We install and run potting cells for small electrical parts at our customers' plants, and we build the cells ourselves.
We need a four-head gantry workstation that doses two-component resin into capacitor cases on a pallet, 20 machines a year.

1. The case is 16 mm across and 12 mm high, with a cavity 14 mm across and 8 mm deep. Two 2.6 mm leads rise from it, 9 mm apart at the root. They lean outwards by about 3 degrees and end 79 mm above the base. Nothing may touch them.
2. Each case takes 1.1 ml, mixed 1:1 by volume, within 3%. Other jobs need shots of up to 4 ml.
3. One load holds at least 75 cases and is finished within 90 s. It then cures on oven shelves that take 340 by 260 mm. One person lifts the loaded pallet: 5 kg at most.
4. The resin holds an abrasive filler that settles, and it is thick when cold. Keep both components at up to 50 °C. The warm mix reaches 2 Pa·s and sets within minutes. After a break, one person with hand tools must have the machine running again in 10 minutes.
5. Store at least 5 litres of each component, refilled by someone standing on the floor.
6. With its doors shut, the machine stays within 1.7 m wide, 1.5 m deep and 2.3 m high, and weighs no more than 400 kg. It rolls to its place and then stands level.
7. The site gives single-phase 230 V at 20 A, and air at 6 bar. It is indoors, at 15 to 35 °C.
8. Hands must be kept away from moving axes during a run. Emergency stops are within the operator's reach. If power fails, nothing may drop and no resin may be fed.
9. The maker builds special machines, with its own machining and sheet-metal shops. It has no casting or moulding tools, and two fitters build each machine.

**Design reasoning**

**Getting a needle between the leads**

The tall leads set the vertical layout. The needles travel 7 mm above the lead tips and pour 11 mm above the case. At pouring height the bar that steadies the mixers clears the tips by 3 mm.

The widest thing between the leads is the 9.8 mm locking collar above the needle. Above a 16 mm needle, the leads' outward lean would leave about 0.3 mm beside it, and pallet-pin play of 0.15 mm, which grows to 0.26 mm at the corner nests as the pallet turns, and nest play of 0.25 mm would use that up. The needle is therefore 30 mm long. The collar sits 14 mm higher, where each lead is 14 × tan 3° = 0.7 mm further out. That leaves 4.5 + 52 × tan 3° − 1.3 − 4.9 = 1.0 mm, of which 0.5 mm remains for errors of the gantry, mixer and needle. Upright leads 9 mm apart would be hit.

**A pallet that suits four needles**

Nests are 22 mm apart and needles 88 mm, so each row needs four passes. The 320 by 240 mm pallet has 14 by 6 nests, which is 84 cases in 24 stops. With the same edge beyond the nests, a fifteenth column would make it 342 mm long, too long for the oven. Twelve columns 29.3 mm apart would keep all heads busy, but would make it 357 mm long. With 14, head 4 stands beyond the pallet in the last two passes of each row.

A stop takes 2.05 s to lower, pour and lift, plus 0.9 s to move and refill: 24 × 2.95 = 71 s.

In aluminium the loaded pallet weighs about 3 kg. In steel it would weigh over 7 kg.

**Where to meter, and what to move**

| Choice | Taken | Alternative | Why the alternative loses |
|---|---|---|---|
| Pump position | On the head | On the frame, with 1 m of 6 mm bore hose | The hose holds 28 ml; 1% swelling is 0.28 ml, half of one component's 0.55 ml |
| Equal shots | Two rods for each needle | One pair split four ways | A needle bore 5% wider passes 1.05⁴, or 22% more, at equal pressure |
| Resin store | Behind the frame | On the carriage | 13 kg more lengthens X's stop to 31 mm; 25 mm is available |
| Y drive | Both sides, joined by a shaft | Left side only | Head at far right: 42 kg × 5 m/s² × 0.77 m = 160 N m, or 2 kN across blocks 79 mm apart |
| X and Y transmission | Belt, 120 mm a turn | Screw, 10 mm lead | 500 mm/s needs 3,000 rpm, where a stepper is weak; the belt needs 250 rpm |

**Metering a resin that grinds**

Each 8 mm rod displaces resin in a 12 mm chamber. The wide gap keeps filler from being ground between rod and wall, and the volume depends on the rod's diameter and stroke, not on the chamber's bore. An 11 mm stroke gives 2 × 50.3 mm² × 11 mm = 1.1 ml. The full 50 mm gives 5 ml. A 12 mm rod would need only 4.9 mm for the same shot, so 0.05 mm of lost motion would cost 1% instead of 0.5%.

Two motors each push four rods. A shot is poured in 1.1 s. At that 1 ml/s the needle takes about 2.1 bar for each Pa·s. The mixer takes about 1.4, reckoned at seven times its empty 4 mm tube plus its 2 mm tip. That is roughly 7 bar at 2 Pa·s; pouring in 0.8 s would take almost 10 bar, close to the relief valves' 12 bar. Four rods at 12 bar need 240 N, and the drive gives 1,600 N. On one blocked chamber that force would make over 300 bar, so every chamber has a 12 bar relief valve.

A quarter-turn plug connects each chamber first to its inlet, then to its outlet. Air at 6 bar gives at least 62 N on a 4.5 mm pinion radius, or 0.28 N m; the torque that the plug needs in cold, filled resin has to be measured. Each head has its own solenoid valve, so an idle head stays at filling and its rods push resin back into the feed.

The components meet only at the nozzle face. Beyond it are a throw-away mixer and needle. The mixer holds under 1.6 ml, so two shots renew it.

**Driving and stopping the axes**

The estimated moving masses are 67 kg on Y, 42 kg on X and 33 kg on Z.

| Axis | Need | Available |
|---|---|---|
| Y | Stop from 500 mm/s within 25 mm | 420 N peak: 0.5² × 67 / (2 × 420) = 20 mm |
| X | Same | 220 N peak: 24 mm |
| Z | 33 × 9.81 = 324 N to hold | 710 N from motor and screw; brake 1.3 N m × 2π / 10 mm = 817 N |

A ball screw runs backwards under load, so Z needs its brake. X and Y end on polyurethane buffers. They have no brakes, and would coast if an emergency stop cut their power at once. The safety relay therefore has the controller brake them first, and cuts their power 0.2 s later; X needs about 0.1 s (0.5 m/s × 42 kg / 220 N).

The Y cross shaft is 16 mm thick and 892 mm long. With the head at the far right, about 65% of the motor's 8.5 N m passes through it and twists it by 0.01 rad. The far side then lags by 0.19 mm at peak torque, plus the couplings' give. Its couplings are rated at 12 N m.

Each belt module has two size 15 rails and four blocks. Only the left saddle is dowelled to the bridge. Slots on the right take up errors in the span, which would otherwise load the rails sideways.

**Making twenty a year**

| Pieces | Material | Process and what it asks |
|---|---|---|
| Frame, gantry posts, beams | Aluminium 6063-T6 | Building profile, sawn, drilled and tapped; end bolts hide in slots |
| Module bodies, covers | 6063-T6 | One body section for X and Y; both rail seats milled in one set-up |
| Table | 6061-T6, 10 mm | Laser-cut, drilled |
| Doors, panels | Steel DC01, 1.5 mm | Laser-cut, bent, powder-coated |
| Saddles, head plate, pump blocks | 6061-T6 | Milled; pump blocks hard-anodised |
| Rods, plugs, sleeves | Stainless 420 | Turned, hardened and ground against the filler |
| Rod glands; rack pistons | Stainless 303; brass C360 | Turned |
| Vessels | Stainless 304 | Tube shell, spun cone, laser-cut rings, TIG-welded |

Motors, rails, screws, belts, couplings, mixers and most seals and controls are bought.

**Feeding resin, power and air**

Each vessel holds about 6.5 litres to the top of its gauge. Heater jackets warm both, and a 30 rpm paddle stirs the lower part of the resin, where the filler settles. A separate drum pump refills them through couplers 1.26 m above the floor. Low-pressure air helps the resin towards the pumps.

Cables run through two chains, with standing loops for Z. The resin hoses hang free. Switchgear sits on a back plate behind the doors.

**Building and servicing**

The fitters build the cabinet, switchgear, feet and table first, then the gantry and Z axis. The head is built and tried on the bench, hung on two dowels and screwed to the risers from behind. Chains, upper frame, controls, panels and vessels follow.

To change a mixer, remove the front strip, give the mixer a quarter turn, lower it 10 mm and draw it out. A pump comes off to the front once its mixer, pipes, two floating joints and six screws are undone.

**Check against the brief**

| Need | Verdict |
|---|---|
| 1. Leads untouched | Gap met: 1.0 − 0.26 − 0.25 = 0.5 mm is left at the worst place; that the gantry, mixer and needle keep within it is to be tested |
| 2. Shots | 1.1 ml met, 5 ml maximum; 3% accuracy to be tested |
| 3. Load | 84 cases, oven fit and 3 kg met; 71 s worked out, refill speed to be tested |
| 4. Warm resin, restart | **Missed** in the hoses and pumps: they are unheated, so resin cools there during breaks. Both need electric heating, within the 1.7 A left under need 7, and X must slow to 450 mm/s to stop with up to 2 kg more: 0.45² × 44 / (2 × 220) = 20 mm; the heaters' power, their sensors and their leads through the chains have to be worked out; the 10-minute restart is to be tested, and so is how fast the filler settles in the hoses and pumps, where nothing stirs it |
| 5. Storage | Met: 6.5 litres each, filled from the floor with a separate drum pump |
| 6. Size, mass, moving | Met: 1.50 × 1.28 × 2.09 m with loose leads; about 300 kg estimated, on castors rated at 480 kg together, with levelling feet |
| 7. Supply | Current to be measured with all heaters on and the axes running: 3,300 W / 230 V = 14.3 A; 6 A more at the socket strip could take the total past 20 A, so its breaker is a 4 A one: 14.3 + 4 = 18.3 A. Heating the hoses and pumps may take the rest, and the drives' power factor adds to the current; 6 bar air met; cabinet heat at 35 °C to be tested |
| 8. Hands kept away | **Missed:** the bay is open and needs guards before use. A light curtain in the front frame would be too near: a hand at 2 m/s gets 200 mm further in the 0.1 s that X takes to stop, and the head works about 100 mm behind the frame. An interlocked front door has to be worked out, with the button box moved out from behind it, and side and rear guards that leave the hoses room |
| 8. Stops, power failure | Two stop buttons met, at the front, 0.98 and 1.46 m above the floor; the brake holds Z with 817 N against 324 N, but how far Z sinks before it closes is to be measured; spring-return valves shut the outlets while air pressure lasts; the metering pushers have no brake, so their hold and dripping from the needles are to be tested |
| 9. Maker | No castings or mouldings; the module extrusion's die is not costed, and the two fitters' hours for 20 machines a year have to be worked out |

Other weak spots:
- X has only 1 mm of braking room to spare; 2 ms of switching delay at 500 mm/s uses it up, and the saddle then meets its buffers. X must therefore slow to the 450 mm/s named under need 4, which leaves about 5 mm, or 10 ms.
- The front pallet row lies 2 mm inside Y's limit switch. The pallet station must move back, where Y has 98 mm to spare.
- If the mains fail, X and Y coast until friction or the buffers stop them. The buffers must then take 67 × 0.5² / 2 = 8.4 J on Y and 5.3 J on X, still to be checked against their rating.
- Another mixing ratio needs different hardener rods and glands.

The model that follows still has the open bay and the cold hoses and pumps. Both hold up its release.

design.py (build123d, millimetres) builds the pieces and their assembly, and ends with product, the parts list, where each made piece names the folder of its shop programs. Its other words: bodies: what moves as one, the first standing still; joins: how the copies of a body hold; joints: a tree, each at 0 in the pose drawn; stops: copies that meet at the end of a range; loops: pins that close a linkage; couples: gears, screws, belts and cables; cables: drawn only; order: each copy with the way it comes from, and how far; show: about six seconds of the product at work; carries: the load of its use; yearly: how many are made in a year; spec: the ratings, loads, sizes and flows of such a product; drives: what moves each axis; tools: tool points with their payload. Part 1 of 6:

FILE: design.py
"""Four-head gantry workstation: meters two-component resin into small parts on a pallet."""

import math
from collections import defaultdict
from functools import cache
from types import SimpleNamespace as Sizes

from build123d import *


# ---------------------------------------------------------------- sizes

# Frame
WIDTH, DEPTH, HEIGHT = 1360, 920, 1820
HEAVY, LIGHT = 40, 30  # profile series of the cabinet and of all above the table
SLOT, CORE, KEY_HOLE = 8.2, 6.8, 6.5  # slot 8; cores take M8; a hex key reaches each end bolt
LIP = {HEAVY: 4, LIGHT: 2.2}
BASE_Z, TABLE_Z, TABLE_T = 110, 840, 10
UNDER_Z = TABLE_Z - TABLE_T
BAY_X, BAY_Z = WIDTH / 2 - 2 * HEAVY, (BASE_Z + HEAVY, UNDER_Z - 2 * HEAVY)
BAY_H, BAY_MID, SIDE_L = BAY_Z[1] - BAY_Z[0], sum(BAY_Z) / 2, DEPTH - 2 * HEAVY
DIVIDER_X, CROSS_X = -187, 219
UPRIGHT_X, SPAN = (WIDTH - LIGHT) / 2, WIDTH - 2 * LIGHT
LOW_RAIL_Z, MID_RAIL_Z, HEADER_Z, TOP_RAIL_Z = 856, 1327, 1630, HEIGHT - LIGHT / 2
FOOT_PLATE_T, FOOT_AT, CASTOR_AT, CASTOR_HOLES = 10, (40, 20), (95, 110), 46  # the wheel swivels clear of the foot

# Sheet work
SHEET, LUG_T, BRACKET_T, PAN_DEPTH, INSET = 1.5, 2.5, 4, 34, 1
PAN_PLAY = 1  # of a panel between its rails, and of the screen's back over its box; shims fill it
DOOR_DEPTH, DOOR_GAP, PIVOT, DOOR_Z, DOOR_SWING = 22, 2, 12, 173, 98
LEFT = Sizes(name="Left", hand=1, bay=(-BAY_X, DIVIDER_X - HEAVY / 2), edge=-576, width=345, height=468, latch=(295, 234), ajar=0)
RIGHT = Sizes(name="Right", hand=-1, bay=(DIVIDER_X + HEAVY / 2, BAY_X), edge=578, width=723, height=554, latch=(663, 276), ajar=6)
LATCH_PIVOT, LATCH_SCREWS, LATCH_TURN = 35, 92, 76
ISOLATOR_AT, CONTROLLERS_AT = (-397, 424), [(-268, 432), (-149, 432)]  # from the right door's pivot
DOOR_TIES_X, DOOR_TIES_Z, TIE_H = [ISOLATOR_AT[0] - 12, ISOLATOR_AT[0] + 12] + [x for x, _ in CONTROLLERS_AT], 200, 8
KEYPAD_AT, KEYPAD_PLATE, KEYS_X, PORT_X = (-402, 701), (376, 83), 18, -165
HEADER_H, SIGN = TOP_RAIL_Z - HEADER_Z - LIGHT, (1286, 131)
SCREEN_X, SCREEN_Z, SCREEN_DEPTH, SCREEN_PLATE = (320, SPAN / 2), (1390, HEADER_Z - LIGHT / 2), 72, (316, 213)
SCREEN_W, SCREEN_H = SCREEN_X[1] - SCREEN_X[0], SCREEN_Z[1] - SCREEN_Z[0]
TOUCH_AT, SCREEN_BUTTONS, CONDUIT_AT = (-47, 12), [(93, 70), (93, 22), (93, -38)], (122, 43)
BOX, BOX_Z, BOX_BUTTONS, BOX_SCREWS, BOX_GLAND = (66, 50, 193), 1042, [65, 33, 1, -31, -65], 160, (5, 24)
TOWER_AT, TOWER_SCREWS_Z, TOWER_CIRCLE = (44, 36), (-24, -44), 60  # from the top of the right upright

Y_TRAVEL, X_TRAVEL, Z_TRAVEL, DOSE_TRAVEL = (-80, 270), (-105, 445), (-10, 110), (-35, 15)  # from buffer to buffer
OVERRUN = 25  # room to brake between a limit switch and its buffer; X works over 500, Y over 300
RAISED_Z = 100  # the head travels with its needles over the work's leads, short of its upper limit switch
Y_LINES, Y_FRONT, Y_LENGTH, POST, POST_H, POST_PITCH, BED_T = (-477, 569), 85, 705, 90, 310, 576, 10
END_T, MODULE_W, MODULE_H, FLOOR_T, WALL_T, WALL_H = 6, 112, 72, 10, 7, 36
BEAM_L = Y_LENGTH + END_T
POSTS_Y = (Y_FRONT + POST / 2, Y_FRONT + POST / 2 + POST_PITCH)
Y_BASE = TABLE_Z + POST_H + LIGHT + BED_T
RAIL_W, RAIL_GAUGE, RAIL_PITCH, RAIL_SPARE, SHOULDER_H = 15, 62, 60, 10, 3  # size 15 profile rail
BLOCK_L, BLOCK_H, BLOCK_HOLES = 61, 28, 26
SADDLE_L, SADDLE_T, SADDLE_TOP, SADDLE_HOLES = 140, 12.5, 78, (128, 100)
SADDLE_Z = FLOOR_T + BLOCK_H
BELT_W, BELT_T, BELT_PITCH, PULLEY_D, PULLEY_FEED, BELT_Z = 25, 1.8, 5, 37, 120, 40  # HTD 5M, 24 teeth
CLAMP, CLAMP_PITCH, CLAMP_HOLES, CLAMP_T, TOOTHED_T = (40, 44), 55, (25, 34), 7, 8  # one clamp for each end of a belt
IDLER_X, JOURNAL, KEY, KEY_L, KEYWAY = 42, 15.01, 5, 25, 3  # bearing seats 15 m5, DIN 6885 key
BUFFER_D, BUFFER_H, BUFFER_GAUGE, BUFFER_Z, STOP_BLOCK, STOP_HOLES = 15, 15, 53, 45.5, (16, 24, 42), 13
HOUSING, SHAFT_X, CAP_CIRCLE = (88, 70, 70), 42, 42
LANTERN_D, LANTERN_H, LANTERN_CIRCLE, FLANGE_T = 72, 60, 63, 12
COUPLING_AT = 74  # from the belt's middle to a coupling's middle
BRIDGE_Y, ADAPTER_T, X_RIGHT, X_LENGTH, X_BACK, BRIDGE_DEPTH = 425, 15, 619, 1150, 422, 60
BRIDGE_Z = Y_BASE + SADDLE_TOP + ADAPTER_T
X_AXIS_Z, HEAD_X = BRIDGE_Z + MODULE_W / 2, -123
Y_MODULE = Sizes(name="Y", length=Y_LENGTH, saddle=BRIDGE_Y - Y_FRONT - END_T, travel=Y_TRAVEL, motor=1, fixings=[(x, 0) for x in (100, 290, 480, 670)])
X_MODULE = Sizes(name="X", length=X_LENGTH, saddle=X_RIGHT - HEAD_X, travel=(-X_TRAVEL[1], -X_TRAVEL[0]), motor=-1,
                 fixings=[(x, y) for x in (110, 440, 770, 1100) for y in (11, -19)])

# Standard faces and bought units
NEMA34 = Sizes(flange=86, pilot=73, boss=2, holes=69.6, screw=5, shaft=14, reach=30)
NEMA23 = Sizes(flange=57, pilot=38.1, boss=2, holes=47.1, screw=4, shaft=8, reach=25)
SERVO60 = Sizes(flange=60, pilot=50, boss=3, holes=70 / math.sqrt(2), screw=5, shaft=14, reach=30)
MOTOR_FLANGE_T, DOWEL_HOLE, WASHER_T = 8, 3.98, 1.6
K5 = 0.005  # a small journal's oversize in its bearing
BEARINGS = {"6002": (15, 32, 9), "7001": (12, 28, 8), "6000": (10, 26, 8), "708": (8, 22, 7), "625": (5, 16, 5)}
SEATS = {number: (outside - 0.015, width) for number, (_, outside, width) in BEARINGS.items()}  # N7
PITCH = {3: 0.5, 4: 0.7, 5: 0.8, 6: 1, 8: 1.25, 10: 1.5, 12: 1.75, 16: 1, 18: 1, 20: 1.5}  # M16 to M20 are fine
CAP_HEAD = {3: 5.5, 4: 7, 5: 8.5, 6: 10, 8: 13}
CLEARANCE = {3: 3.4, 4: 4.5, 5: 5.5, 6: 6.6, 8: 9}

# Z axis
Z_PLATE, Z_PLATE_Z, PLATE_T = 200, (1180, 1565), 12
Z_FACE = X_BACK - SADDLE_TOP - PLATE_T
Z_RAIL_X, Z_RAIL_Z, Z_RAIL_L, Z_BLOCKS = 82, 1360, 340, (1235, 1385)
NUT_BLOCK_Z, NUT_BLOCK_HOLES, FOOT_BLOCK_Z = 1337, 18, 1274
RISER, EAR_X, EAR_T, EAR_HOLES, RISER_DOWELS = (40, 224), 34, 10, 200, 120  # the head is screwed on from behind, beside the Z plate
ARM_X, CHAIN_ARM_HOLES, Z_EARTH_AT = -46, [(-25, 1500), (25, 1500)], (-55, 1465)
AIR_HOSE, HOSE_CLIPS_Z, HOSE_CLIP_W, HOSE_CLIP_EYE = 10, (1345, 1405), 12, (16, 14)  # on the Z plate's right edge; the eye counts from the clip's screw

# Head: x counts from its middle, z from the floor
HEAD_FACE, HEAD_W, HEAD_FOOT_W, HEAD_Z = 255, 360, 292, (979, 1090, 1573)
HEAD_PITCH, ROD_PITCH, PLUG_PITCH, ROD_Y = 88, 44, 31, -32
HEADS = [(k - 1.5) * HEAD_PITCH for k in range(4)]
SHELF_T, GUSSET_X, GUSSET_SCREW = 15, 52, -45
DOSE = Sizes(name="Dosing", motor=NEMA23, z=1549, out=-ROD_Y, shelf=(120, 64), fixings=(-38, 38), bell=50, height=69, bearing="708",
             screw=12, lead=4, end=6, bottom=1355, nut=(22, 35, 40, 8, 32, 4), nut_z=1427, coupling=(25, 14), coupling_z=-14, travel=DOSE_TRAVEL)
LIFT = Sizes(name="Z", motor=SERVO60, z=1550, out=33, shelf=(100, 63), fixings=(-45, -33, 33, 45), bell=56, height=75, bearing="7001",
             screw=16, lead=10, end=10, bottom=FOOT_BLOCK_Z, nut=(28, 57, 48, 10, 38, 5), nut_z=NUT_BLOCK_Z, coupling=(34, 20), coupling_z=-18, travel=Z_TRAVEL)
DOSE_RAIL_X, DOSE_RAIL_Z, DOSE_RAIL_L, DOSE_BLOCK_Z, WIDE_BLOCK_H, WIDE_BLOCK_HOLES = 55, 1376, 160, 1367, 24, (30, 38)
PUSHER_W, PUSHER_H, PUSHER_T = 164, 95, 26
PLUG_Z, BLEED_Z, PUMP, PUMP_Z = 1130, 80, (87.5, 50), (-37, 109)
PUMP_SCREWS = [(s * x, z) for s in (-1, 1) for x, z in ((38, 59), (38, 98), (5.5, 98))]
ROD_D, ROD_L, JOINT_L = 8, 104, 37  # equal rods meter 1 : 1 by volume; a resin of another ratio takes thinner hardener rods, with their glands
CHAMBER_D, GLAND_DEPTH, PLUG_D, PLUG_JOURNAL, PORT_D, SPIGOT_SEAT = 12, 25, 14, 5 + K5, 4.5, 4.2
BUSH_D, BUSH_L, SLEEVE_D, SLEEVE_L, SLEEVE_SEAT, PILOT_L = 10, 20, 18, 26, 32, 3
RELIEF_Z, RETURN_AT, PUMP_WINDOW, PUMP_WINDOW_Z = 22, (19, -14.5), (66, 64), 1
CYLINDER, CYLINDER_Z, LEG_T, FOOT_SCREWS, LEG_SCREWS = 30, (-10, 60), 6, [(-6.5, -21), (6.5, -21)], [(-8, 12), (-8, 24)]
GEAR_MODULE, PINION_TEETH, PISTON_X, VALVE_STROKE, PISTON_D, CAP_D, AIR_PORTS = 0.5, 18, 5.5, 7, 14, 16, (24, 51)
PINION_R, PINION_Z, RACK_GAPS, BACKLASH = GEAR_MODULE * PINION_TEETH / 2, (15, 27), range(-3, 8), 0.04
ELBOW_SWING, AIR_TUBE, UNION_PITCH = (32, 20), 6, 10.5
THROTTLE_D = 0.4  # an orifice in each air port lets the rack piston meet its stops gently
CHECK_L, OUTLET_W, OUTLET_T, OUTLET_H, OUTLET_SCREWS = 33, 57, 14, 22, [(-24, -8), (24, 8)]
OUTLET_Z = PLUG_Z + PUMP_Z[0] - CHECK_L
NOZZLE_D, NOZZLE_TIP, NOZZLE_L, MIXER_FLANGE = 10, 9.6, 8, (21, 13, 2)  # the bayonet of a 50 ml A-system cartridge
BAYONET_T, BAYONET_RECESS, BAYONET_HOLES = 4.5, 2.5, 29
BAR_Z, BAR_H, BAR_FACE, STRIP_T, BAR_SCREW_Z = 973, 26, ROD_Y - 4, 6, -7
NEEDLE_Z, NEEDLE_L, MIXER_D, MIXER_BORE = 888, 30, 6.2, 4  # a long needle keeps the mixer's collar up where the leads stand wider
LUER_TIP, LUER_TAPER, LUER_L, LUER_GRIP, LUER_THREAD, LUER_LUGS = 4, 0.06, 8, 5.5, (7, 8), (7.8, 3, 1)  # Luer lock, ISO 80369-7
MIXER_L = OUTLET_Z - OUTLET_H - NOZZLE_L - NEEDLE_L - NEEDLE_Z
MANIFOLD, MANIFOLD_Z, MANIFOLD_PITCH, MANIFOLD_SCREWS, FEED_TUBE = (100, 24, (-17, 14)), 1025, 22, [(-22, -11), (22, -11)], 6
HARDENER = Sizes(name="Hardener", y=PLATE_T + 0.5 * MANIFOLD[1], x=PLUG_PITCH / 2, hand=-1, hose=10)  # both stay in front of the Z plate
RESIN = Sizes(name="Resin", y=PLATE_T + 1.5 * MANIFOLD[1], x=-PLUG_PITCH / 2, hand=1, hose=18)

# Cable chains: each link's heading from the fixed end on, and the place of the first pin
Y_CHAIN = Sizes(name="Y", pitch=58, height=35, width=88, headings=[0, 0, 0, 0, 18, 50, 78, 102, 130, 162, 187, 187, 180], start=(-591, 539, 1042), turn=-90)
X_CHAIN = Sizes(name="X", pitch=45, height=30, width=40, start=(178, 510, 1344), turn=0,
                headings=[0, 0, 0, 45, 90, 130, 152, 159, 160, 161, 163, 168, 173, 176, 180, 180, 180])
CHAIN_BEND = (-8, 60)

# Pallet station
TRAY_AT, TRAY, TRAY_Z, SUPPORTS = (200, 270), (350, 260, 14), 885, [(x, y) for x in (-131, 124) for y in (-110, 110)]
PALLET, NESTS, NEST_PITCH, NEST_DEPTH, PALLET_PINS = (320, 240, 14), (14, 6), (HEAD_PITCH / 4, 40), 11, [(-110, 0), (110, 0)]
PIN_D, PIN_SHANK, FINGER_NOTCH, PROBE_AT = 8, (6, 8), (40, 100), (47, -80)
FRONT_STOP_X, SIDE_STOP_AT, GUIDE_AT, PALLET_SENSOR_AT = 243, (398, 150), (435, 150), (495, 240)
CUP_AT, BIN_AT = (-240, 300), (-425, 560)

# Resin supply
RACK_X, RACK_Y, RACK_FOOT, RACK_RAIL_Z, RACK_SHELF_T = (-365, 412), 1075, 40, 400, 8  # below the table
RACK_TIE_X, RACK_TIE_Z = -40, UNDER_Z - HEAVY / 2
RACK_Z, RACK_SCREWS = MID_RAIL_Z + LIGHT / 2, (-330, 10, 350)
STIRRER_SPEED = 180  # degrees a second
VESSELS = [(240, 1050), (-202, 1050)]  # the hardener vessel
VESSEL_D, VESSEL_H, VESSEL_WALL, CONE_H, RING_D, RING_T, RING_CIRCLE, GASKET_T, LID_T = 154, 380, 2, 45, 196, 6, 178, 2, 8
GAUGE_Z, LID_PORT, FILLER_AT, COCK_L, PAD_TUBE = (90, 344), (-60, 0), (0, 60), 45, 4
CARTRIDGE_D, CARTRIDGE_L, CARTRIDGE_BEARINGS, STIRRER_D, STIRRER_SEAL = 54, 43, (-34, -11), 17, (35, 7)  # the stirrer's bearing housing
PIPE_Z, PIPE_D, TEES, HEADER_ENDS = 1136, 14, (-275, -138, 138, 275), (-400, 378)
TEE_STOP, COCK_STOP, STUB_L = 6, 13, 47  # a tube ends so far from the middle of a tee or a ball valve

# Electrics: x and z on the back plate
PANEL_Y, PANEL_X, PANEL_T, FLOOR_Z = 330, (-300, 600), 2, BASE_Z + 2
DIN_ROWS, DUCT_ROWS, ROW_X, ROW_L, ROW_SCREWS = (695, 205), (570, 300), 220, 700, (-335, 0, 335)
BOARD, BOARD_AT, BOARD_SCREWS = (130, 70), (490, 440), [(x, y) for x in (-60, 0, 60) for y in (-30, 30)]
BOARD_TERMINALS, BOARD_TERMINAL_Y = (-46, -21, 14, 39), 29  # supply, PLC outputs, brake, valves
UNITS = {"Circuit breaker": (36, 82, 74, 2), "Contactor": (45, 80, 95, 4), "Safety relay": (23, 100, 115, 3), "Control supply": (40, 125, 115, 4),
         "Socket breaker": (36, 82, 74, 2), "Motor protector": (45, 90, 78, 3), "Stirrer relay": (16, 80, 70, 2), "Brake varistor": (12, 56, 48, 1),
         "Logic controller": (182, 90, 82, 12), "Heater relay": (25, 90, 105, 2), "Terminal strip": (300, 56, 48, 16), "Fuse terminals": (48, 72, 60, 4),
         "Stepper driver": (52, 150, 98), "Servo driver": (50, 160, 135), "Drive supply": (66, 190, 125), "Mains filter": (56, 90, 48)}  # width, height, depth, poles
SCREWED_UNITS = [("Stepper driver", x) for x in (-100, -35, 30, 95)] + [("Servo driver", 170), ("Drive supply", 260), ("Mains filter", 350)]
RAIL_UNITS = [("Circuit breaker", -85, 1), ("Circuit breaker", -45, 1), ("Contactor", 10, 1), ("Safety relay", 55, 1), ("Brake varistor", 76, 1), ("Control supply", 105, 1),
              ("Heater relay", 155, 1), ("Heater relay", 190, 1), ("Socket breaker", 226, 1), ("Logic controller", 345, 1), ("Stirrer relay", 452, 1),
              ("Motor protector", 490, 1), ("Terminal strip", 52, 2), ("Fuse terminals", 340, 2)]
UNIT_ROW, EARTH_AT, FRAME_EARTH_AT, PANEL_FEET = 440, (-200, 205), (-CROSS_X, 260), (-250, 150, 550)
SIDE_STUD, REAR_STUD, FLOOR_STUD, FRAME_STUD, TABLE_EARTH_AT = (-100, -50), (340, -50), (-380, 230), (0, 22), (-350, 800)  # each in its panel's own place
STRIP_WAY, FAN_AT, REAR_GLANDS = (380, 50), (200, 100), [(-570, -220), (-500, -220)]  # mains, compressed air
TABLE_WAYS = [(615, 58, 26), (-591, 690, 60), (-560, 70, 14), (622, 850, 42)]  # x, y, diameter

ADD, CUT, HERE = Mode.ADD, Mode.SUBTRACT, [(0, 0)]

# ---------------------------------------------------------------- features
# A side is a face's outward direction ("-y"), a level its coordinate, a spot the two other coordinates in x, y, z order.


def grid(a, b, at=(0, 0)):
    return [(at[0] + i * a / 2, at[1] + j * b / 2) for i in ((-1, 1) if a else (0,)) for j in ((-1, 1) if b else (0,))]


def circle(d, count=4, start=45):
    return [(d / 2 * math.cos(a), d / 2 * math.sin(a)) for a in (math.radians(start + 360 * k / count) for k in range(count))]


def row(count, pitch, middle=0):
    return [middle + (k - (count - 1) / 2) * pitch for k in range(count)]


def shifted(spots, a, b):
    return [(p + a, q + b) for p, q in spots]


def both_sides(half):
    return half + [(-p[0], *p[1:]) for p in reversed(half)]


def xyz(axis, level, spot=(0, 0)):
    k = "xyz".index(axis[-1])
    return Vector(*spot[:k], level, *spot[k:])


def toward(side):
    return xyz(side, -1 if side[0] == "-" else 1)


def facing(side, level, spot=(0, 0), x=None):
    return Plane(xyz(side, level, spot), toward(x) if x else xyz(side, 0, (1, 0)), toward(side)).location


def limits(size):
    return sorted(size) if isinstance(size, tuple) else (-size / 2, size / 2)


def block(x, y, z, mode=ADD):
    """A box; each size is a centred length or a pair of limits."""
    spans = [limits(size) for size in (x, y, z)]
    with Locations(tuple((a + b) / 2 for a, b in spans)):
        Box(*(b - a for a, b in spans), mode=mode)


def rod(d, axis, span, spots=HERE, mode=ADD):
    a, b = limits(span)
    with Locations([facing(axis, (a + b) / 2, spot) for spot in spots]):
        Cylinder(d / 2, b - a, mode=mode)


def outline(corners):
    """A sketch through corners (a, b) or (a, b, radius)."""
    if sum(p[0] * q[1] - q[0] * p[1] for p, q in zip(corners, corners[1:] + corners[:1])) < 0:
        corners = corners[::-1]
    with BuildSketch(mode=Mode.PRIVATE) as shape:
        Polygon(*[c[:2] for c in corners], align=None)
        for a, b, radius in (c for c in corners if len(c) == 3):
            fillet(shape.vertices().sort_by_distance((a, b, 0))[0], radius)
    return shape.sketch


def oblong(a, b, radius, at=(0, 0)):
    return [(at[0] + i * a / 2, at[1] + j * b / 2, radius) for i, j in ((-1, -1), (1, -1), (1, 1), (-1, 1))]


def hexagon(flats):
    return circle(flats / math.cos(math.pi / 6), 6, 0)


def prism(corners, axis, span, mode=ADD):
    a, b = limits(span)
    extrude(facing("-y" if axis == "y" else axis, a) * outline(corners), b - a, dir=toward(axis), mode=mode)


def turned(profile):
    """A body of revolution about z through corners (diameter, z)."""
    revolve(Plane.XZ * outline([(d / 2, *rest) for d, *rest in profile]), Axis.Z)


def pocket(side, level, corners, depth):
    """A window, slot or flat, milled from one side."""
    prism(corners, side[1], (level, level + (depth if side[0] == "-" else -depth)), CUT)


def taper(side, level, tip, root, length):
    """Mills a cone on a round boss, from its end face at level back to its root."""
    cutter = Solid.revolve(Face(Wire.make_polygon([(tip / 2, 0, 0), (root / 2, 0, -length), (root, 0, 0)])), 360, Axis.Z)
    with Locations(facing(side, level)):
        add(cutter, mode=CUT)


def tap_drill(size):
    return round(size - PITCH[size] + 0.01, 1)


def hole(kind, side, level, spots, d, depth, through=False):
    """Holes: "drill", "ream", "tap", "flat" (flat floor), "seat" (bored, with a lead-in) or "sink" (90 degrees)."""
    r, point = d / 2, math.tan(math.radians(31))
    wall = [(r, 0), (r, -depth)]
    if kind in ("seat", "ream"):
        wall = [(r + 0.4, 0), (r, -0.4), (r, -depth)]
    if kind == "sink":
        wall = [(r, 0), (r - depth, -depth)]
    if kind in ("tap", "ream") and not through:
        r, extra = (tap_drill(d) / 2, 2.5 * PITCH[d]) if kind == "tap" else (r - 0.1, 1)
        wall += [(r, -depth), (r, -depth - extra)]
    tip = wall[-1][1] - (r * point if kind in ("drill", "tap", "ream") and not through else 0)
    cutter = Solid.revolve(Face(Wire.make_polygon([(a, 0, z) for a, z in [(0, 0), *wall, (0, tip)]])), 360, Axis.Z)
    with Locations([facing(side, level, spot) for spot in spots]):
        add(cutter, mode=CUT)


def drilled(side, level, spots, d, thickness):
    hole("drill", side, level, spots, d, thickness, through=True)


def counterbored(side, level, spots, size, thickness, depth):
    drilled(side, level, spots, CLEARANCE[size], thickness)
    hole("flat", side, level, spots, CAP_HEAD[size] + 1, depth)


def countersunk(side, level, spots, size, thickness):
    drilled(side, level, spots, CLEARANCE[size], thickness)
    hole("sink", side, level, spots, 2.24 * size, 0.62 * size)  # ISO 10642


def folded(path, axis, span, t=SHEET):
    """A strip with square bends of inside radius t; the path is its middle line."""
    ways = [(Vector(q) - Vector(p)).normalized() for p, q in zip(path, path[1:])]
    sides = {1: [], -1: []}
    for k, p in enumerate(path):
        near = ways[max(k - 1, 0):k + 1]
        left = sum((Vector(-w.Y, w.X) for w in near), Vector()) * (t / 2)
        for s, corners in sides.items():
            radius = () if len(near) == 1 else (t if near[0].cross(near[1]).Z * s > 0 else 2 * t,)
            corners.append((p[0] + s * left.X, p[1] + s * left.Y, *radius))
    prism(sides[1] + sides[-1][::-1], axis, span)


def pan_screws(width):
    return row(3, width * 0.4) if width > 1000 else row(2, width * 0.5)


def pan(width, height, depth, slot_at=None):
    """A panel in the xz plane with four flanges toward +y. If it is screwed to the slots of two rails, height apart, its top flange leaves play."""
    m, relief, low, top = SHEET / 2, 2 * SHEET + 1, -height / 2, height / 2 - PAN_PLAY * bool(slot_at)
    folded(both_sides([(width / 2 - m, depth), (width / 2 - m, m)]), "z", (low + relief, top - relief))
    folded([(depth, top - m), (m, top - m), (m, low + m), (depth, low + m)], "x", width - 2 * relief)
    if slot_at:
        drilled("+z", top, [(x, slot_at) for x in pan_screws(width)], 6, top - low)


def cores(cell, nx, ny):
    return [(x, y) for x in row(nx, cell) for y in row(ny, cell) if (nx, ny, x, y) != (3, 3, 0, 0)]


@cache
def slotted_section(cell, nx, ny):
    """Slot-8 building profile of nx by ny cells."""
    wide, deep, lip, k = (8.25, 9, LIP[cell], 1) if cell == LIGHT else (10, 12.5, LIP[cell], 4 / 3)
    slot = outline(both_sides([(SLOT / 2, 1), (SLOT / 2, -lip), (wide, -lip), (wide, -lip - 3), (wide + lip + 3 - deep, -deep)]))
    void = outline(both_sides([(2.5 * k, 12.5 * k), (9 * k, 2 * k), (9 * k, -2 * k), (2.5 * k, -12.5 * k)]))
    w, h, xs, ys = nx * cell, ny * cell, row(nx, cell), row(ny, cell)
    with BuildSketch(mode=Mode.PRIVATE) as section:
        RectangleRounded(w, h, 2)
        with Locations([Location((x, s * h / 2), 90 - 90 * s) for x in xs for s in (1, -1)] + [Location((s * w / 2, y), -90 * s) for y in ys for s in (1, -1)]):
            add(slot, mode=CUT)
        voids = [Location((x, y), 0) for x in row(nx - 1, cell) for y in {ys[0], ys[-1]}] + [Location((x, y), 90) for y in row(ny - 1, cell) for x in {xs[0], xs[-1]}]
        if voids:
            with Locations(voids):
                add(void, mode=CUT)
        if min(nx, ny) > 1:
            Rectangle(w - cell - 16, h - cell - 16, mode=CUT)
        if cell == HEAVY:
            with Locations(grid(w - 10, h - 10)):
                RectangleRounded(5.5, 5.5, 1, mode=CUT)
        with Locations(cores(cell, nx, ny)):
            Circle(CORE / 2, mode=CUT)
    return section.sketch


def profile(cell, nx, ny, length, ends=("-z", "+z"), thread=20, spots=None):
    """A length of building profile along z, its cores tapped M8 at the ends named."""
    extrude(slotted_section(cell, nx, ny), length, dir=(0, 0, 1))
    for side in ends:
        hole("tap", side, length * (side == "+z"), spots or cores(cell, nx, ny), 8, thread)


# ---------------------------------------------------------------- parts list

PIECES = {}
PROFILE, PLATE, STEEL_SHEET, MILD_STEEL = "aluminium 6063-T6", "aluminium 6061-T6", "steel DC01", "mild steel S235"
STAINLESS, FREE_STAINLESS, HARD_STAINLESS = "stainless steel 304", "stainless steel 303", "stainless steel 420"
SILVER, GREY, BLACK, POLISHED = "anodised aluminium", "#b4b3b0 paint", "black plastic", "stainless steel"
BLACK_ANODISED, BLUE_ANODISED, HARD_ANODISED = "#17191a anodised aluminium", "#0a7fc0 anodised aluminium", "#a9a492 anodised aluminium"


def listed(entry):
    def register(make):
        PIECES[make.__name__.removeprefix("make_").replace("_", " ").capitalize()] = entry
        return make
    return register


def made(material, finish, **more):
    return lambda make: listed({"folder": make.__name__.removeprefix("make_"), "material": material, "finish": finish, **more})(make)


def bought(what, finish="steel", material="steel", **more):
    return listed({"bought": what, "finish": finish, "material": material, **more})


def threads(male, d, side, level, spots, length, pitch=None):
    """Threads that start at a face and run inward."""
    return [{"male": male, "d": d, "pitch": pitch or PITCH[d], "from": list(xyz(side, level, s)), "to": list(xyz(side, level, s) - toward(side) * length)} for s in spots]


# ---------------------------------------------------------------- frame

POST_RAILS = [HEAVY / 2, UNDER_Z - BASE_Z - 1.5 * HEAVY, UNDER_Z - BASE_Z - HEAVY / 2]
TABLE_CORNERS = grid(WIDTH - 3 * HEAVY, DEPTH - HEAVY, (0, DEPTH / 2))
TABLE_SLOTS = [(0, HEAVY / 2), (0, DEPTH - HEAVY / 2)], grid(2 * CROSS_X, 0, (0, DEPTH / 2)) + grid(2 * CROSS_X, 0, (0, 760))
UPRIGHTS = grid(2 * UPRIGHT_X, DEPTH - LIGHT, (0, DEPTH / 2))
POST_CORES = grid(POST - LIGHT, POST - LIGHT)
POST_SCREWS = [spot for x in Y_LINES for y in POSTS_Y for spot in shifted(POST_CORES, x, y)]
STOP_SCREWS = grid(0, 24)
FRONT_STOP_AT = (FRONT_STOP_X, TRAY_AT[1] - TRAY[1] / 2)
FRONT_STOP_SCREWS = grid(20, 0, (0, -24))
AIR_UNIT_AT = (500, 850)


@made(PROFILE, SILVER)
def make_cabinet_post():
    with BuildPart() as p:
        profile(HEAVY, 2, 1, UNDER_Z - BASE_Z, thread=13)
        drilled("+x", HEAVY, [(0, z) for z in POST_RAILS], 7.5, 2 * HEAVY)
        drilled("-y", -HEAVY / 2, [(HEAVY / 2, z) for z in POST_RAILS], KEY_HOLE, HEAVY)
    return p.part


def top_rail(divider):
    profile(HEAVY, 2, 1, 2 * BAY_X)
    drilled("-y", -HEAVY / 2, grid(0, 2 * CROSS_X, (HEAVY / 2, BAY_X)), KEY_HOLE, HEAVY)
    if divider:
        drilled("+x", HEAVY, [(0, BAY_X + DIVIDER_X)], 7.5, 2 * HEAVY)


@made(PROFILE, SILVER)
def make_front_top_rail():
    with BuildPart() as p:
        top_rail(divider=True)
    return p.part


@made(PROFILE, SILVER)
def make_rear_top_rail():
    with BuildPart() as p:
        top_rail(divider=False)
    return p.part


@made(PROFILE, SILVER)
def make_side_top_rail():
    with BuildPart() as p:
        profile(HEAVY, 2, 1, SIDE_L)
    return p.part


@made(PROFILE, SILVER)
def make_bottom_rail():
    with BuildPart() as p:
        profile(HEAVY, 1, 1, 2 * BAY_X)
        drilled("+x", HEAVY / 2, [(0, BAY_X + DIVIDER_X)], KEY_HOLE, HEAVY)
    return p.part


@made(PROFILE, SILVER)
def make_cross_rail():
    with BuildPart() as p:
        profile(HEAVY, 1, 1, SIDE_L)
    return p.part


@made(PROFILE, SILVER)
def make_divider():
    with BuildPart() as p:
        profile(HEAVY, 1, 1, BAY_H)
    return p.part


def upright(cross_rail_z):
    profile(LIGHT, 1, 1, HEIGHT - TABLE_Z, ends=["-z"], thread=12)
    drilled("-y", -LIGHT / 2, [(0, z - TABLE_Z) for z in (LOW_RAIL_Z, MID_RAIL_Z, TOP_RAIL_Z)], KEY_HOLE, LIGHT)
    drilled("+x", LIGHT / 2, [(0, z - TABLE_Z) for z in (cross_rail_z, TOP_RAIL_Z)], 6, LIGHT)


@made(PROFILE, SILVER)
def make_front_upright():
    with BuildPart() as p:
        upright(HEADER_Z)
    return p.part


@made(PROFILE, SILVER)
def make_rear_upright():
    with BuildPart() as p:
        upright(MID_RAIL_Z)
    return p.part


@made(PROFILE, SILVER)
def make_side_rail():
    with BuildPart() as p:
        profile(LIGHT, 1, 1, DEPTH - 2 * LIGHT)
    return p.part


@made(PROFILE, SILVER)
def make_long_rail():
    with BuildPart() as p:
        profile(LIGHT, 1, 1, SPAN)
    return p.part


@made(PROFILE, SILVER)
def make_header_rail():
    with BuildPart() as p:
        profile(LIGHT, 1, 1, SPAN)
        drilled("+x", LIGHT / 2, [(0, SPAN - SCREEN_W - LIGHT / 2)], KEY_HOLE, LIGHT)
    return p.part


@made(PROFILE, SILVER)
def make_screen_post():
    with BuildPart() as p:
        profile(LIGHT, 1, 1, SCREEN_H + LIGHT, ends=["+z"])
        drilled("+x", LIGHT / 2, [(0, LIGHT / 2)], KEY_HOLE, LIGHT)
    return p.part


@made(PROFILE, SILVER)
def make_screen_rail():
    with BuildPart() as p:
        profile(LIGHT, 1, 1, SCREEN_W)
    return p.part


@made(MILD_STEEL, "zinc steel", threads=threads(False, 12, "+z", FOOT_PLATE_T / 2, [FOOT_AT], FOOT_PLATE_T))
def make_foot_plate():
    with BuildPart() as p:
        prism([(0, 0, 2), (138, 0, 4), (138, 146, 8), (55, 146, 8), (0, 45, 4)], "z", FOOT_PLATE_T)
        drilled("+z", FOOT_PLATE_T / 2, grid(HEAVY, 0, FOOT_AT), 9, FOOT_PLATE_T)
        hole("tap", "+z", FOOT_PLATE_T / 2, [FOOT_AT], 12, FOOT_PLATE_T, through=True)
        hole("tap", "+z", FOOT_PLATE_T / 2, grid(CASTOR_HOLES, CASTOR_HOLES, CASTOR_AT), 6, FOOT_PLATE_T, through=True)
    return p.part


@made(PLATE, SILVER)
def make_table():
    small = shifted(FRONT_STOP_SCREWS, *FRONT_STOP_AT) + [s for at in (SIDE_STOP_AT, GUIDE_AT, PALLET_SENSOR_AT) for s in shifted(STOP_SCREWS, *at)]
    with BuildPart() as p:
        prism(oblong(WIDTH, DEPTH, 2, (0, DEPTH / 2)), "z", (-TABLE_T, 0))
        for x, y, d in TABLE_WAYS:
            rod(d, "z", (-TABLE_T, 0), [(x, y)], CUT)
        drilled("+z", 0, [s for s in POST_SCREWS if s[0] < 0], 9, TABLE_T)
        drilled("+z", 0, [s for s in POST_SCREWS if s[0] > 0], 11, TABLE_T)  # the right stand is set parallel from below, with the bridge on
        countersunk("+z", 0, TABLE_CORNERS, 8, TABLE_T)
        countersunk("+z", 0, TABLE_SLOTS[0] + TABLE_SLOTS[1], 5, TABLE_T)
        countersunk("-z", -TABLE_T, UPRIGHTS, 8, TABLE_T)
        hole("tap", "+z", 0, shifted(SUPPORTS, *TRAY_AT) + small + [TABLE_EARTH_AT] + grid(60, 0, (AIR_UNIT_AT[0], AIR_UNIT_AT[1] - 30)), 5, TABLE_T, through=True)
    return p.part


# ---------------------------------------------------------------- panels and doors

KEYPAD_SCREWS = [(x, z) for x in row(3, 180) for z in row(2, 68)]
SIGN_SCREWS = [(x, z) for x in row(4, 391) for z in row(2, SIGN[1] - 9)] + grid(SIGN[0] - 9, 0)
SCREEN_SCREWS = [(x, z) for x in row(3, SCREEN_PLATE[0] / 2 - 5) for z in row(3, SCREEN_PLATE[1] / 2 - 5) if x or z]
SCREEN_BACK_SCREWS, SCREEN_BACK_Z = grid(180, 0, (0, SCREEN_DEPTH - 8)), (-SCREEN_H / 2 - SHEET, SCREEN_H / 2 + SHEET)
REAR_SCREWS = [(x, z) for x in row(3, 560) for z in row(2, BAY_H + HEAVY)]
PILOT, PASS = 2.7, 4  # holes for 3.5 tapping screws
STUD_D, STUD_L = 5, 10  # self-clinching earth studs, masked for coating


def bay_width(door):
    return door.bay[1] - door.bay[0] - 1


def door_frame(door):
    middle = (door.edge + door.hand * door.width / 2 - sum(door.bay) / 2, DOOR_Z + door.height / 2 - BAY_MID)
    pan(bay_width(door), BAY_H, PAN_DEPTH, HEAVY / 2 - INSET)
    prism(oblong(door.width + 2 * DOOR_GAP, door.height + 2 * DOOR_GAP, 1, middle), "y", (0, SHEET), CUT)
    drilled("-z", -BAY_H / 2, [FRAME_STUD], STUD_D, SHEET)


@made(STEEL_SHEET, GREY)
def make_left_door_frame():
    at = (KEYPAD_AT[0] - sum(LEFT.bay) / 2, KEYPAD_AT[1] - BAY_MID)
    with BuildPart() as p:
        door_frame(LEFT)
        prism(oblong(348, 50, 3, at), "y", (0, SHEET), CUT)
        drilled("-y", 0, shifted(KEYPAD_SCREWS, *at), PILOT, SHEET)
    return p.part


@made(STEEL_SHEET, GREY)
def make_right_door_frame():
    with BuildPart() as p:
        door_frame(RIGHT)
    return p.part


def on_leaf(door, x, z):
    """A place measured from a door's lower pivot, about the leaf's middle."""
    return x - door.hand * (door.width / 2 - PIVOT), z - door.height / 2


def door_leaf(door):
    latch = on_leaf(door, door.hand * door.latch[0], door.latch[1])
    pan(door.width, door.height, DOOR_DEPTH)
    prism(oblong(24.5, 82.5, 1, latch), "y", (0, SHEET), CUT)
    drilled("-y", 0, grid(0, LATCH_SCREWS, latch), 3.4, SHEET)
    drilled("+z", door.height / 2, [(on_leaf(door, 0, 0)[0], PIVOT)], 6.3, door.height)


@made(STEEL_SHEET, GREY)
def make_left_door():
    with BuildPart() as p:
        door_leaf(LEFT)
    return p.part


@made(STEEL_SHEET, GREY)
def make_right_door():
    isolator = on_leaf(RIGHT, *ISOLATOR_AT)
    with BuildPart() as p:
        door_leaf(RIGHT)
        for at in CONTROLLERS_AT:
            prism(oblong(45.2, 45.2, 0.8, on_leaf(RIGHT, *at)), "y", (0, SHEET), CUT)  # IEC 61554, 48 x 48
        drilled("-y", 0, [isolator], 12, SHEET)
        drilled("-y", 0, grid(48, 48, isolator), 3.4, SHEET)
    return p.part


@made(MILD_STEEL, GREY)
def make_hinge_lug():  # spot-welded behind the door frame
    m = LUG_T / 2
    with BuildPart() as p:
        folded([(SHEET + m - PIVOT, -17.5), (SHEET + m - PIVOT, -m), (10, -m)], "x", 30, LUG_T)
        hole("ream", "+z", 0, HERE, 6.2, LUG_T, through=True)
    return p.part


@made(STEEL_SHEET, GREY)
def make_door_strike():  # the door shuts on its lip, and the latch turns behind it
    m = SHEET / 2
    with BuildPart() as p:
        folded([(16, 3 * m), (m, 3 * m), (m, DOOR_DEPTH + m), (-18, DOOR_DEPTH + m)], "z", 90)
    return p.part


@made(STEEL_SHEET, GREY)
def make_keypad_plate():
    with BuildPart() as p:
        prism(oblong(*KEYPAD_PLATE, 2), "y", (-SHEET, 0))
        prism(oblong(191, 33, 1, (KEYS_X, 0)), "y", (-SHEET, 0), CUT)
        drilled("+y", 0, [(PORT_X, 0)], 12.3, SHEET)
        drilled("+y", 0, KEYPAD_SCREWS, PASS, SHEET)
    return p.part


@made(STEEL_SHEET, GREY)
def make_side_panel():
    with BuildPart() as p:
        pan(SIDE_L - 1, BAY_H, PAN_DEPTH, HEAVY / 2 - INSET)
        for z in row(9, 10, FAN_AT[1]):
            prism(oblong(90, 5, 2, (FAN_AT[0], z)), "y", (0, SHEET), CUT)
        drilled("-y", 0, grid(105, 105, FAN_AT), 4.5, SHEET)  # 120 mm fan
        drilled("-y", 0, [STRIP_WAY], 14, SHEET)
        drilled("-y", 0, [SIDE_STUD], STUD_D, SHEET)
    return p.part


@made(STEEL_SHEET, GREY)
def make_rear_panel():
    with BuildPart() as p:
        prism(oblong(2 * BAY_X + 1.5 * HEAVY, BAY_H + 1.5 * HEAVY, 4), "y", (0, SHEET))
        drilled("-y", 0, REAR_SCREWS, 6, SHEET)
        drilled("-y", 0, REAR_GLANDS, 16.4, SHEET)
        drilled("-y", 0, [REAR_STUD], STUD_D, SHEET)
    return p.part


@made(STEEL_SHEET, GREY)
def make_floor_pan():
    with BuildPart() as p:
        pan(WIDTH - 2 * HEAVY - 1, SIDE_L, PAN_DEPTH, BASE_Z + HEAVY / 2 - FLOOR_Z)
        drilled("-y", 0, [(x, DEPTH / 2 - PANEL_Y - 18) for x in PANEL_FEET], 6, SHEET)
        drilled("-y", 0, [FLOOR_STUD], STUD_D, SHEET)
    return p.part


@made("galvanised steel DX51D", "zinc steel")
def make_back_plate():
    m, low = PANEL_T / 2, FLOOR_Z + SHEET
    top = UNDER_Z - HEAVY - low
    screws = [(ROW_X + x, z) for x in ROW_SCREWS for z in DIN_ROWS + DUCT_ROWS] + [s for unit, x in SCREWED_UNITS for s in grid(0, UNITS[unit][1] + 12, (x, UNIT_ROW))]
    with BuildPart() as p:
        folded([(32, m), (m, m), (m, top - m), (32, top - m)], "x", PANEL_X, PANEL_T)
        drilled("+z", top, grid(2 * CROSS_X, 0, (0, 18)), 6, PANEL_T)
        drilled("-z", 0, [(x, 18) for x in PANEL_FEET], 6, PANEL_T)
        drilled("-y", 0, shifted([EARTH_AT], 0, -low), 5.5, PANEL_T)
        drilled("-y", 0, shifted(screws, 0, -low), 3.3, PANEL_T)  # for 4.2 tapping screws
        drilled("-y", 0, shifted(shifted(BOARD_SCREWS, *BOARD_AT), 0, -low), 3.4, PANEL_T)
    return p.part


@made("FR4", "green plastic")
def make_output_board():  # switches the four solenoid valves and the Z brake
    with BuildPart() as p:
        block(*BOARD, (0, 1.6))
        drilled("+z", 1.6, BOARD_SCREWS, 3.2, 1.6)
    return p.part


@made(STEEL_SHEET, GREY)
def make_header_panel():
    with BuildPart() as p:
        pan(SPAN - 1, HEADER_H, 26, LIGHT / 2 - INSET - SHEET)
        drilled("-y", 0, SIGN_SCREWS, PILOT, SHEET)
    return p.part


@made("aluminium 5052-H32", GREY)
def make_sign_plate():
    with BuildPart() as p:
        prism(oblong(*SIGN, 2), "y", (-SHEET, 0))
        drilled("+y", 0, SIGN_SCREWS, PASS, SHEET)
    return p.part


@made(STEEL_SHEET, GREY)
def make_screen_box():
    with BuildPart() as p:
        pan(SCREEN_W - 1, SCREEN_H, SCREEN_DEPTH, LIGHT / 2 - INSET - SHEET)
        prism(oblong(294, 188, 4), "y", (0, SHEET), CUT)
        drilled("-y", 0, SCREEN_SCREWS, PILOT, SHEET)
        drilled("+z", SCREEN_H / 2, SCREEN_BACK_SCREWS, PILOT, SCREEN_H)
        drilled("-z", -SCREEN_H / 2, [CONDUIT_AT], 26, SHEET)
        drilled("+z", SCREEN_H / 2 - PAN_PLAY, [CONDUIT_AT], 14, SHEET)
    return p.part


@made(STEEL_SHEET, GREY)
def make_screen_back():
    m, (low, top) = SHEET / 2, SCREEN_BACK_Z
    with BuildPart() as p:
        folded([(-15, top - m), (SHEET + m, top - m), (SHEET + m, low + m), (-15, low + m)], "x", SCREEN_W - 1)
        drilled("+z", top, shifted(SCREEN_BACK_SCREWS, 0, -SCREEN_DEPTH), PASS, top - low)
    return p.part


@made(STEEL_SHEET, GREY)
def make_screen_plate():
    with BuildPart() as p:
        prism(oblong(*SCREEN_PLATE, 2), "y", (-SHEET, 0))
        prism(oblong(192, 138, 1, TOUCH_AT), "y", (-SHEET, 0), CUT)  # 7-inch panel
        drilled("+y", 0, SCREEN_BUTTONS, 22.3, SHEET)  # IEC 60947-5-1
        drilled("+y", 0, SCREEN_SCREWS, PASS, SHEET)
    return p.part


@made(MILD_STEEL, GREY)
def make_tower_bracket():
    m = BRACKET_T / 2
    with BuildPart() as p:
        folded([(m, -55), (m, -m), (85, -m)], "y", (1, 2 * TOWER_AT[1] - 1), BRACKET_T)
        drilled("+x", BRACKET_T, [(LIGHT / 2, z) for z in TOWER_SCREWS_Z], 5.5, BRACKET_T)
        drilled("+z", 0, [TOWER_AT], 14, BRACKET_T)
        hole("tap", "+z", 0, shifted(circle(TOWER_CIRCLE), *TOWER_AT), 4, BRACKET_T, through=True)
    return p.part


# ---------------------------------------------------------------- gantry

END_SCREWS = [(s * y, z) for s in (1, -1) for y, z in ((44, FLOOR_T / 2), ((MODULE_W - WALL_T) / 2, 29))]
HOUSING_SCREWS, TENSION_SCREWS, COVER_SCREWS = grid(54, 36, (0, 38)), grid(26, 0, (0, BELT_Z)), grid(0, 44, (7, 0))
LID_SCREWS, FORK_SCREWS, SENSOR_Z = grid(68, 54, (HOUSING[0] / 2, 0)), grid(0, 42, (74, 0)), 24
CLAMP_SPOTS = grid(CLAMP_PITCH, 0)
CLAMP_SCREWS = [spot for at in CLAMP_SPOTS for spot in grid(*CLAMP_HOLES, at)]
KEY_OUTLINE, KEY_FLOOR = oblong(KEY, KEY_L, 2.4), JOURNAL / 2 - KEYWAY
SADDLE_DOWELS = grid(0, SADDLE_HOLES[1])
SADDLE_BLOCKS = grid(SADDLE_L - BLOCK_L, RAIL_GAUGE)
SADDLE_SCREWS = [spot for at in SADDLE_BLOCKS for spot in grid(BLOCK_HOLES, BLOCK_HOLES, at)]
ADAPTER_SCREWS = grid(LIGHT, 70, (X_BACK + BRIDGE_DEPTH / 2 - BRIDGE_Y, 0))
TROUGH_X, TROUGH_SCREWS, TROUGH_Z = (-580, 430), (-540, -70, 400), BRIDGE_Z + POST - LIGHT / 2


def rail_holes(length, middle=0):
    return row(int((length - 30) // RAIL_PITCH) + 1, RAIL_PITCH, middle)


def sweep_of(module):
    """Length and middle of the stretch that a module's saddle covers."""
    return module.travel[1] - module.travel[0] + SADDLE_L, module.saddle + sum(module.travel) / 2


def rail_of(module):
    length, middle = sweep_of(module)
    return length + 2 * RAIL_SPARE, middle


def stop_blocks_of(module):
    length, middle = sweep_of(module)
    return grid(length + 2 * BUFFER_H + STOP_BLOCK[0], BUFFER_GAUGE, (middle, 0))


def stop_screws_of(module):
    return [spot for at in stop_blocks_of(module) for spot in grid(0, STOP_HOLES, at)]


def sensors_of(module):
    length, middle = sweep_of(module)
    return row(2, length - 2 * OVERRUN, middle)


def chain_pins(chain):
    pins = [Vector()]
    for heading in chain.headings[:-1]:
        pins.append(pins[-1] + Vector(math.cos(math.radians(heading)), 0, math.sin(math.radians(heading))) * chain.pitch)
    return pins


def anchor_screws(chain):
    return grid(0, chain.width - 24, (chain.pitch / 2, 0))


@made(PROFILE, SILVER)
def make_gantry_post():
    with BuildPart() as p:
        profile(LIGHT, 3, 3, POST_H, thread=22, spots=POST_CORES)
    return p.part


@made(PROFILE, SILVER)
def make_gantry_beam():
    with BuildPart() as p:
        profile(LIGHT, 3, 1, BEAM_L, ends=[])
        drilled("+y", LIGHT / 2, [s for y in POSTS_Y for s in shifted(POST_CORES, 0, y - Y_FRONT)], KEY_HOLE, LIGHT)
    return p.part


@made(PLATE, SILVER)
def make_module_bed():
    with BuildPart() as p:
        prism(oblong(BEAM_L, MODULE_W, 2, (BEAM_L / 2 - END_T, 0)), "z", (-BED_T, 0))
        drilled("+z", 0, Y_MODULE.fixings, 5.5, BED_T)
    return p.part


def module_body(module):
    """Both rail seats are milled in one pass. One rail lies against its shoulder; the other follows the saddle before it is tightened."""
    w, inner, seat, ledge = MODULE_W / 2, MODULE_W / 2 - WALL_T, (RAIL_GAUGE + RAIL_W) / 2, FLOOR_T + SHOULDER_H
    wall = [(w, 0, 1), (w, 13), (w - 2, 13), (w - 2, 17), (w, 17), (w, WALL_H, 1), (inner, WALL_H, 1), (inner, ledge, 1), (seat - 1, ledge), (seat - 1, FLOOR_T + 1)]
    prism(both_sides(wall), "x", (0, module.length))
    pocket("+z", ledge, oblong(module.length + 24, 2 * seat + 0.4, 11, (module.length / 2, 0.2)), SHOULDER_H)
    countersunk("+z", FLOOR_T, module.fixings, 5, FLOOR_T)
    hole("tap", "+z", FLOOR_T, [(x, y) for x in rail_holes(*rail_of(module)) for y in row(2, RAIL_GAUGE)], 4, FLOOR_T, through=True)
    hole("tap", "+z", FLOOR_T, FORK_SCREWS + stop_screws_of(module), 5, FLOOR_T, through=True)
    hole("tap", "+y" if module.motor > 0 else "-y", module.motor * w, [s for x in sensors_of(module) for s in grid(12, 0, (x, SENSOR_Z))], 3, WALL_T, through=True)
    for side, level in (("-x", 0), ("+x", module.length)):
        hole("tap", side, level, END_SCREWS, 4, 12)


@made(PROFILE, SILVER)
def make_y_module_body():
    with BuildPart() as p:
        module_body(Y_MODULE)
    return p.part


@made(PROFILE, SILVER)
def make_x_module_body():
    with BuildPart() as p:
        module_body(X_MODULE)
    return p.part


def cover_screws(module):
    return COVER_SCREWS + [(module.length - x, y) for x, y in COVER_SCREWS]


def module_cover(module):
    prism(both_sides([(34, 0, 2), (43, -10, 2), (43, -19), (41, -19), (41, -10.8), (33.1, -2)]), "x", (0.5, module.length - 0.5))
    drilled("+z", 0, cover_screws(module), 4.8, 2)


@made(PROFILE, SILVER)
def make_y_module_cover():
    with BuildPart() as p:
        module_cover(Y_MODULE)
    return p.part


@made(PROFILE, SILVER)
def make_x_module_cover():
    with BuildPart() as p:
        module_cover(X_MODULE)
    return p.part

def end_plate():
    """Closes a module at x = 0; the cover lies on its ledge."""
    prism(both_sides([(MODULE_W / 2, 0, 1), (MODULE_W / 2, 50, 3), (46, 56, 9), (44, 65, 3), (36, MODULE_H, 3)]), "x", (-END_T, 0))
    block((0, 12), 60, (MODULE_H - 8, MODULE_H - 2))
    drilled("+x", 0, END_SCREWS, 4.5, END_T)
    hole("tap", "+z", MODULE_H - 2, COVER_SCREWS, 4, 6, through=True)


@made(PLATE, BLACK_ANODISED)
def make_idler_end_plate():
    with BuildPart() as p:
        end_plate()
        drilled("+x", 0, TENSION_SCREWS, 5.5, END_T)
    return p.part


@made(PLATE, BLACK_ANODISED)
def make_drive_end_plate():
    with BuildPart() as p:
        end_plate()
        pocket("+x", 0, oblong(34, 48, 4.5, (0, BELT_Z - 1)), END_T + 0.5)
        countersunk("+x", 0, HOUSING_SCREWS, 5, END_T)
    return p.part


@made(PLATE, SILVER)
def make_drive_housing():
    length, width, height = HOUSING
    axle, seat = (SHAFT_X, BELT_Z), SEATS["6002"][0]
    with BuildPart() as p:
        prism(oblong(length, width, 2, (length / 2, 0)), "z", (0, height))
        prism([(0, -18), (72, -18, 10.5), (72, 18, 10.5), (0, 18)], "z", (16, height), CUT)
        hole("seat", "+y", width / 2, [axle], seat, width, through=True)
        hole("sink", "-y", -width / 2, [axle], seat + 0.8, 0.5)
        for side, level in (("+y", width / 2), ("-y", -width / 2)):
            hole("tap", side, level, shifted(circle(CAP_CIRCLE), *axle), 4, 10)
        hole("tap", "-x", 0, HOUSING_SCREWS, 5, 12)
        hole("tap", "+z", height, LID_SCREWS, 4, 7.5)
    return p.part


@made("aluminium 5052-H32", SILVER)
def make_housing_lid():
    with BuildPart() as p:
        prism(oblong(HOUSING[0] - 1, HOUSING[1], 2, (HOUSING[0] / 2, 0)), "z", (0, 2))
        drilled("+z", 2, LID_SCREWS, 4.5, 2)
    return p.part


@made(PLATE, SILVER)
def make_bearing_cap():
    with BuildPart() as p:
        turned([(26, -1.9), (31.2, -1.9), (31.95, -1.5), (31.95, 0), (50, 0), (50, 3.5), (49, 4), (26, 4)])
        drilled("+z", 4, circle(CAP_CIRCLE), 4.5, 4)
    return p.part


@made("steel C45", "blackened steel")
def make_pulley_spacer():
    with BuildPart() as p:
        turned([(15.2, 0), (20, 0), (20, 9), (15.2, 9)])
    return p.part


def pulley_shaft(far_end):
    end = COUPLING_AT - 3
    turned([*far_end, (JOURNAL, 36), (14, 37), (14, end - 0.5), (13, end), (0, end)])
    pocket("+x", JOURNAL / 2, KEY_OUTLINE, KEYWAY)


@made("steel C45", "blackened steel")
def make_pulley_shaft():
    with BuildPart() as p:
        pulley_shaft([(0, -35), (14, -35), (JOURNAL, -34)])
    return p.part


@made("steel C45", "blackened steel")
def make_through_shaft():
    with BuildPart() as p:
        pulley_shaft([(0, 3 - COUPLING_AT), (13, 3 - COUPLING_AT), (14, 3.5 - COUPLING_AT), (14, -37), (JOURNAL, -36)])
    return p.part


@made(FREE_STAINLESS, POLISHED)
def make_cross_shaft():
    end = (Y_LINES[1] - Y_LINES[0]) / 2 - COUPLING_AT - 3
    half = [(16, end - 21), (14, end - 20), (14, end - 0.5), (13, end), (0, end)]
    with BuildPart() as p:
        turned([(d, -z) for d, z in reversed(half)] + half)
    return p.part


@made(PLATE, SILVER)
def make_motor_lantern():
    with BuildPart() as p:
        turned([(26, -1.9), (31.2, -1.9), (31.95, -1.5), (31.95, 0), (LANTERN_D - 0.05, 0), (LANTERN_D - 0.05, LANTERN_H + 1), (LANTERN_D - 1, LANTERN_H + 1.5),
                (54, LANTERN_H + 1.5), (54, 8), (26, 8)])
        pocket("+x", LANTERN_D / 2, oblong(18, 44, 5.5, (0, 32)), 12)
        drilled("-z", 0, circle(CAP_CIRCLE), 4.5, 8)
        hole("tap", "+z", LANTERN_H + 1.5, circle(LANTERN_CIRCLE), 4, 10)
    return p.part


def motor_seat(motor, thickness, bore, bell, bell_circle, recess):
    """The motor's pilot and screws on top; below, the register and screws of its lantern or bell."""
    hole("flat", "+z", thickness, HERE, bore, thickness, through=True)
    hole("seat", "+z", thickness, HERE, motor.pilot, motor.boss + 0.5)
    hole("seat", "-z", 0, HERE, bell, recess)
    counterbored("+z", thickness, circle(bell_circle), 4, thickness, motor.boss + 5)
    hole("tap", "+z", thickness, grid(motor.holes, motor.holes), motor.screw, thickness, through=True)


@made(PLATE, SILVER)
def make_motor_flange():
    with BuildPart() as p:
        prism(oblong(NEMA34.flange, NEMA34.flange, 4), "z", (0, FLANGE_T))
        motor_seat(NEMA34, FLANGE_T, 44, LANTERN_D, LANTERN_CIRCLE, 1.5)  # NEMA 34
    return p.part


@made(PLATE, SILVER)
def make_idler_fork():  # slides on the module's floor to tension the belt, and is locked on both sides of it
    top = BELT_Z - FLOOR_T + 12
    with BuildPart() as p:
        block((4, 56), 44, (0, top))
        block((4, 86), 56, (0, 6))
        prism([(56, -16), (16, -16, 8.5), (16, 16, 8.5), (56, 16)], "z", (6, top), CUT)
        for spot in FORK_SCREWS:
            pocket("-z", 0, oblong(12, 5.6, 2.7, spot), 6.5)
        hole("ream", "+y", 22, [(IDLER_X, BELT_Z - FLOOR_T)], 9.97, 44, through=True)
        hole("tap", "-x", 4, shifted(TENSION_SCREWS, 0, -FLOOR_T), 5, 18, through=True)
    return p.part


@made(PLATE, SILVER)
def make_saddle():  # its lugs reach out on both sides of the cover
    top = SADDLE_TOP - SADDLE_Z
    with BuildPart() as p:
        block(SADDLE_L, MODULE_W - 2, (0, SADDLE_T))
        for y in row(2, SADDLE_HOLES[1]):
            for x in (40, (58, SADDLE_L / 2), (-58, -SADDLE_L / 2)):
                block(x, (y - 5, y + 5), (0, top))
        counterbored("+z", SADDLE_T, SADDLE_SCREWS, 4, SADDLE_T, 5)
        hole("tap", "+z", SADDLE_T, CLAMP_SCREWS, 5, SADDLE_T, through=True)
        hole("tap", "+z", top, grid(*SADDLE_HOLES), 5, 12)
        hole("ream", "+z", top, SADDLE_DOWELS, DOWEL_HOLE, 7)
    return p.part


@made(PLATE, SILVER)
def make_belt_clamp():  # bears on the toothed plate, metal on metal; its channel keeps eight teeth of the belt in mesh
    with BuildPart() as p:
        block(*CLAMP, (0, CLAMP_T))
        block(CLAMP[0], BELT_W + 1, (0, BELT_T - 0.2), CUT)
        drilled("+z", CLAMP_T, grid(*CLAMP_HOLES), 5.5, CLAMP_T)
    return p.part


@made(PLATE, SILVER)
def make_bridge_adapter():  # dowelled to the left saddle only; on the right its slots take up the span
    with BuildPart() as p:
        prism(oblong(SADDLE_L + 4, 124, 3), "z", (0, ADAPTER_T))
        for spot in grid(*SADDLE_HOLES):
            pocket("+z", ADAPTER_T, oblong(9.6, 14, 4.7, spot), 9)
            pocket("-z", 0, oblong(5.6, 10, 2.7, spot), ADAPTER_T - 8.5)
        counterbored("-z", 0, ADAPTER_SCREWS, 5, ADAPTER_T, 6)
        hole("ream", "-z", 0, SADDLE_DOWELS, 4.1, ADAPTER_T, through=True)
    return p.part


@made(PLATE, SILVER)
def make_stop_block():  # carries a buffer in line with the saddle
    length, width, height = STOP_BLOCK
    with BuildPart() as p:
        prism(oblong(width, height, 1, (0, height / 2)), "x", length)
        drilled("+z", height, grid(0, STOP_HOLES), 5.5, height)
        hole("tap", "+x", length / 2, [(0, BUFFER_Z - FLOOR_T)], 4, 11.5)
    return p.part
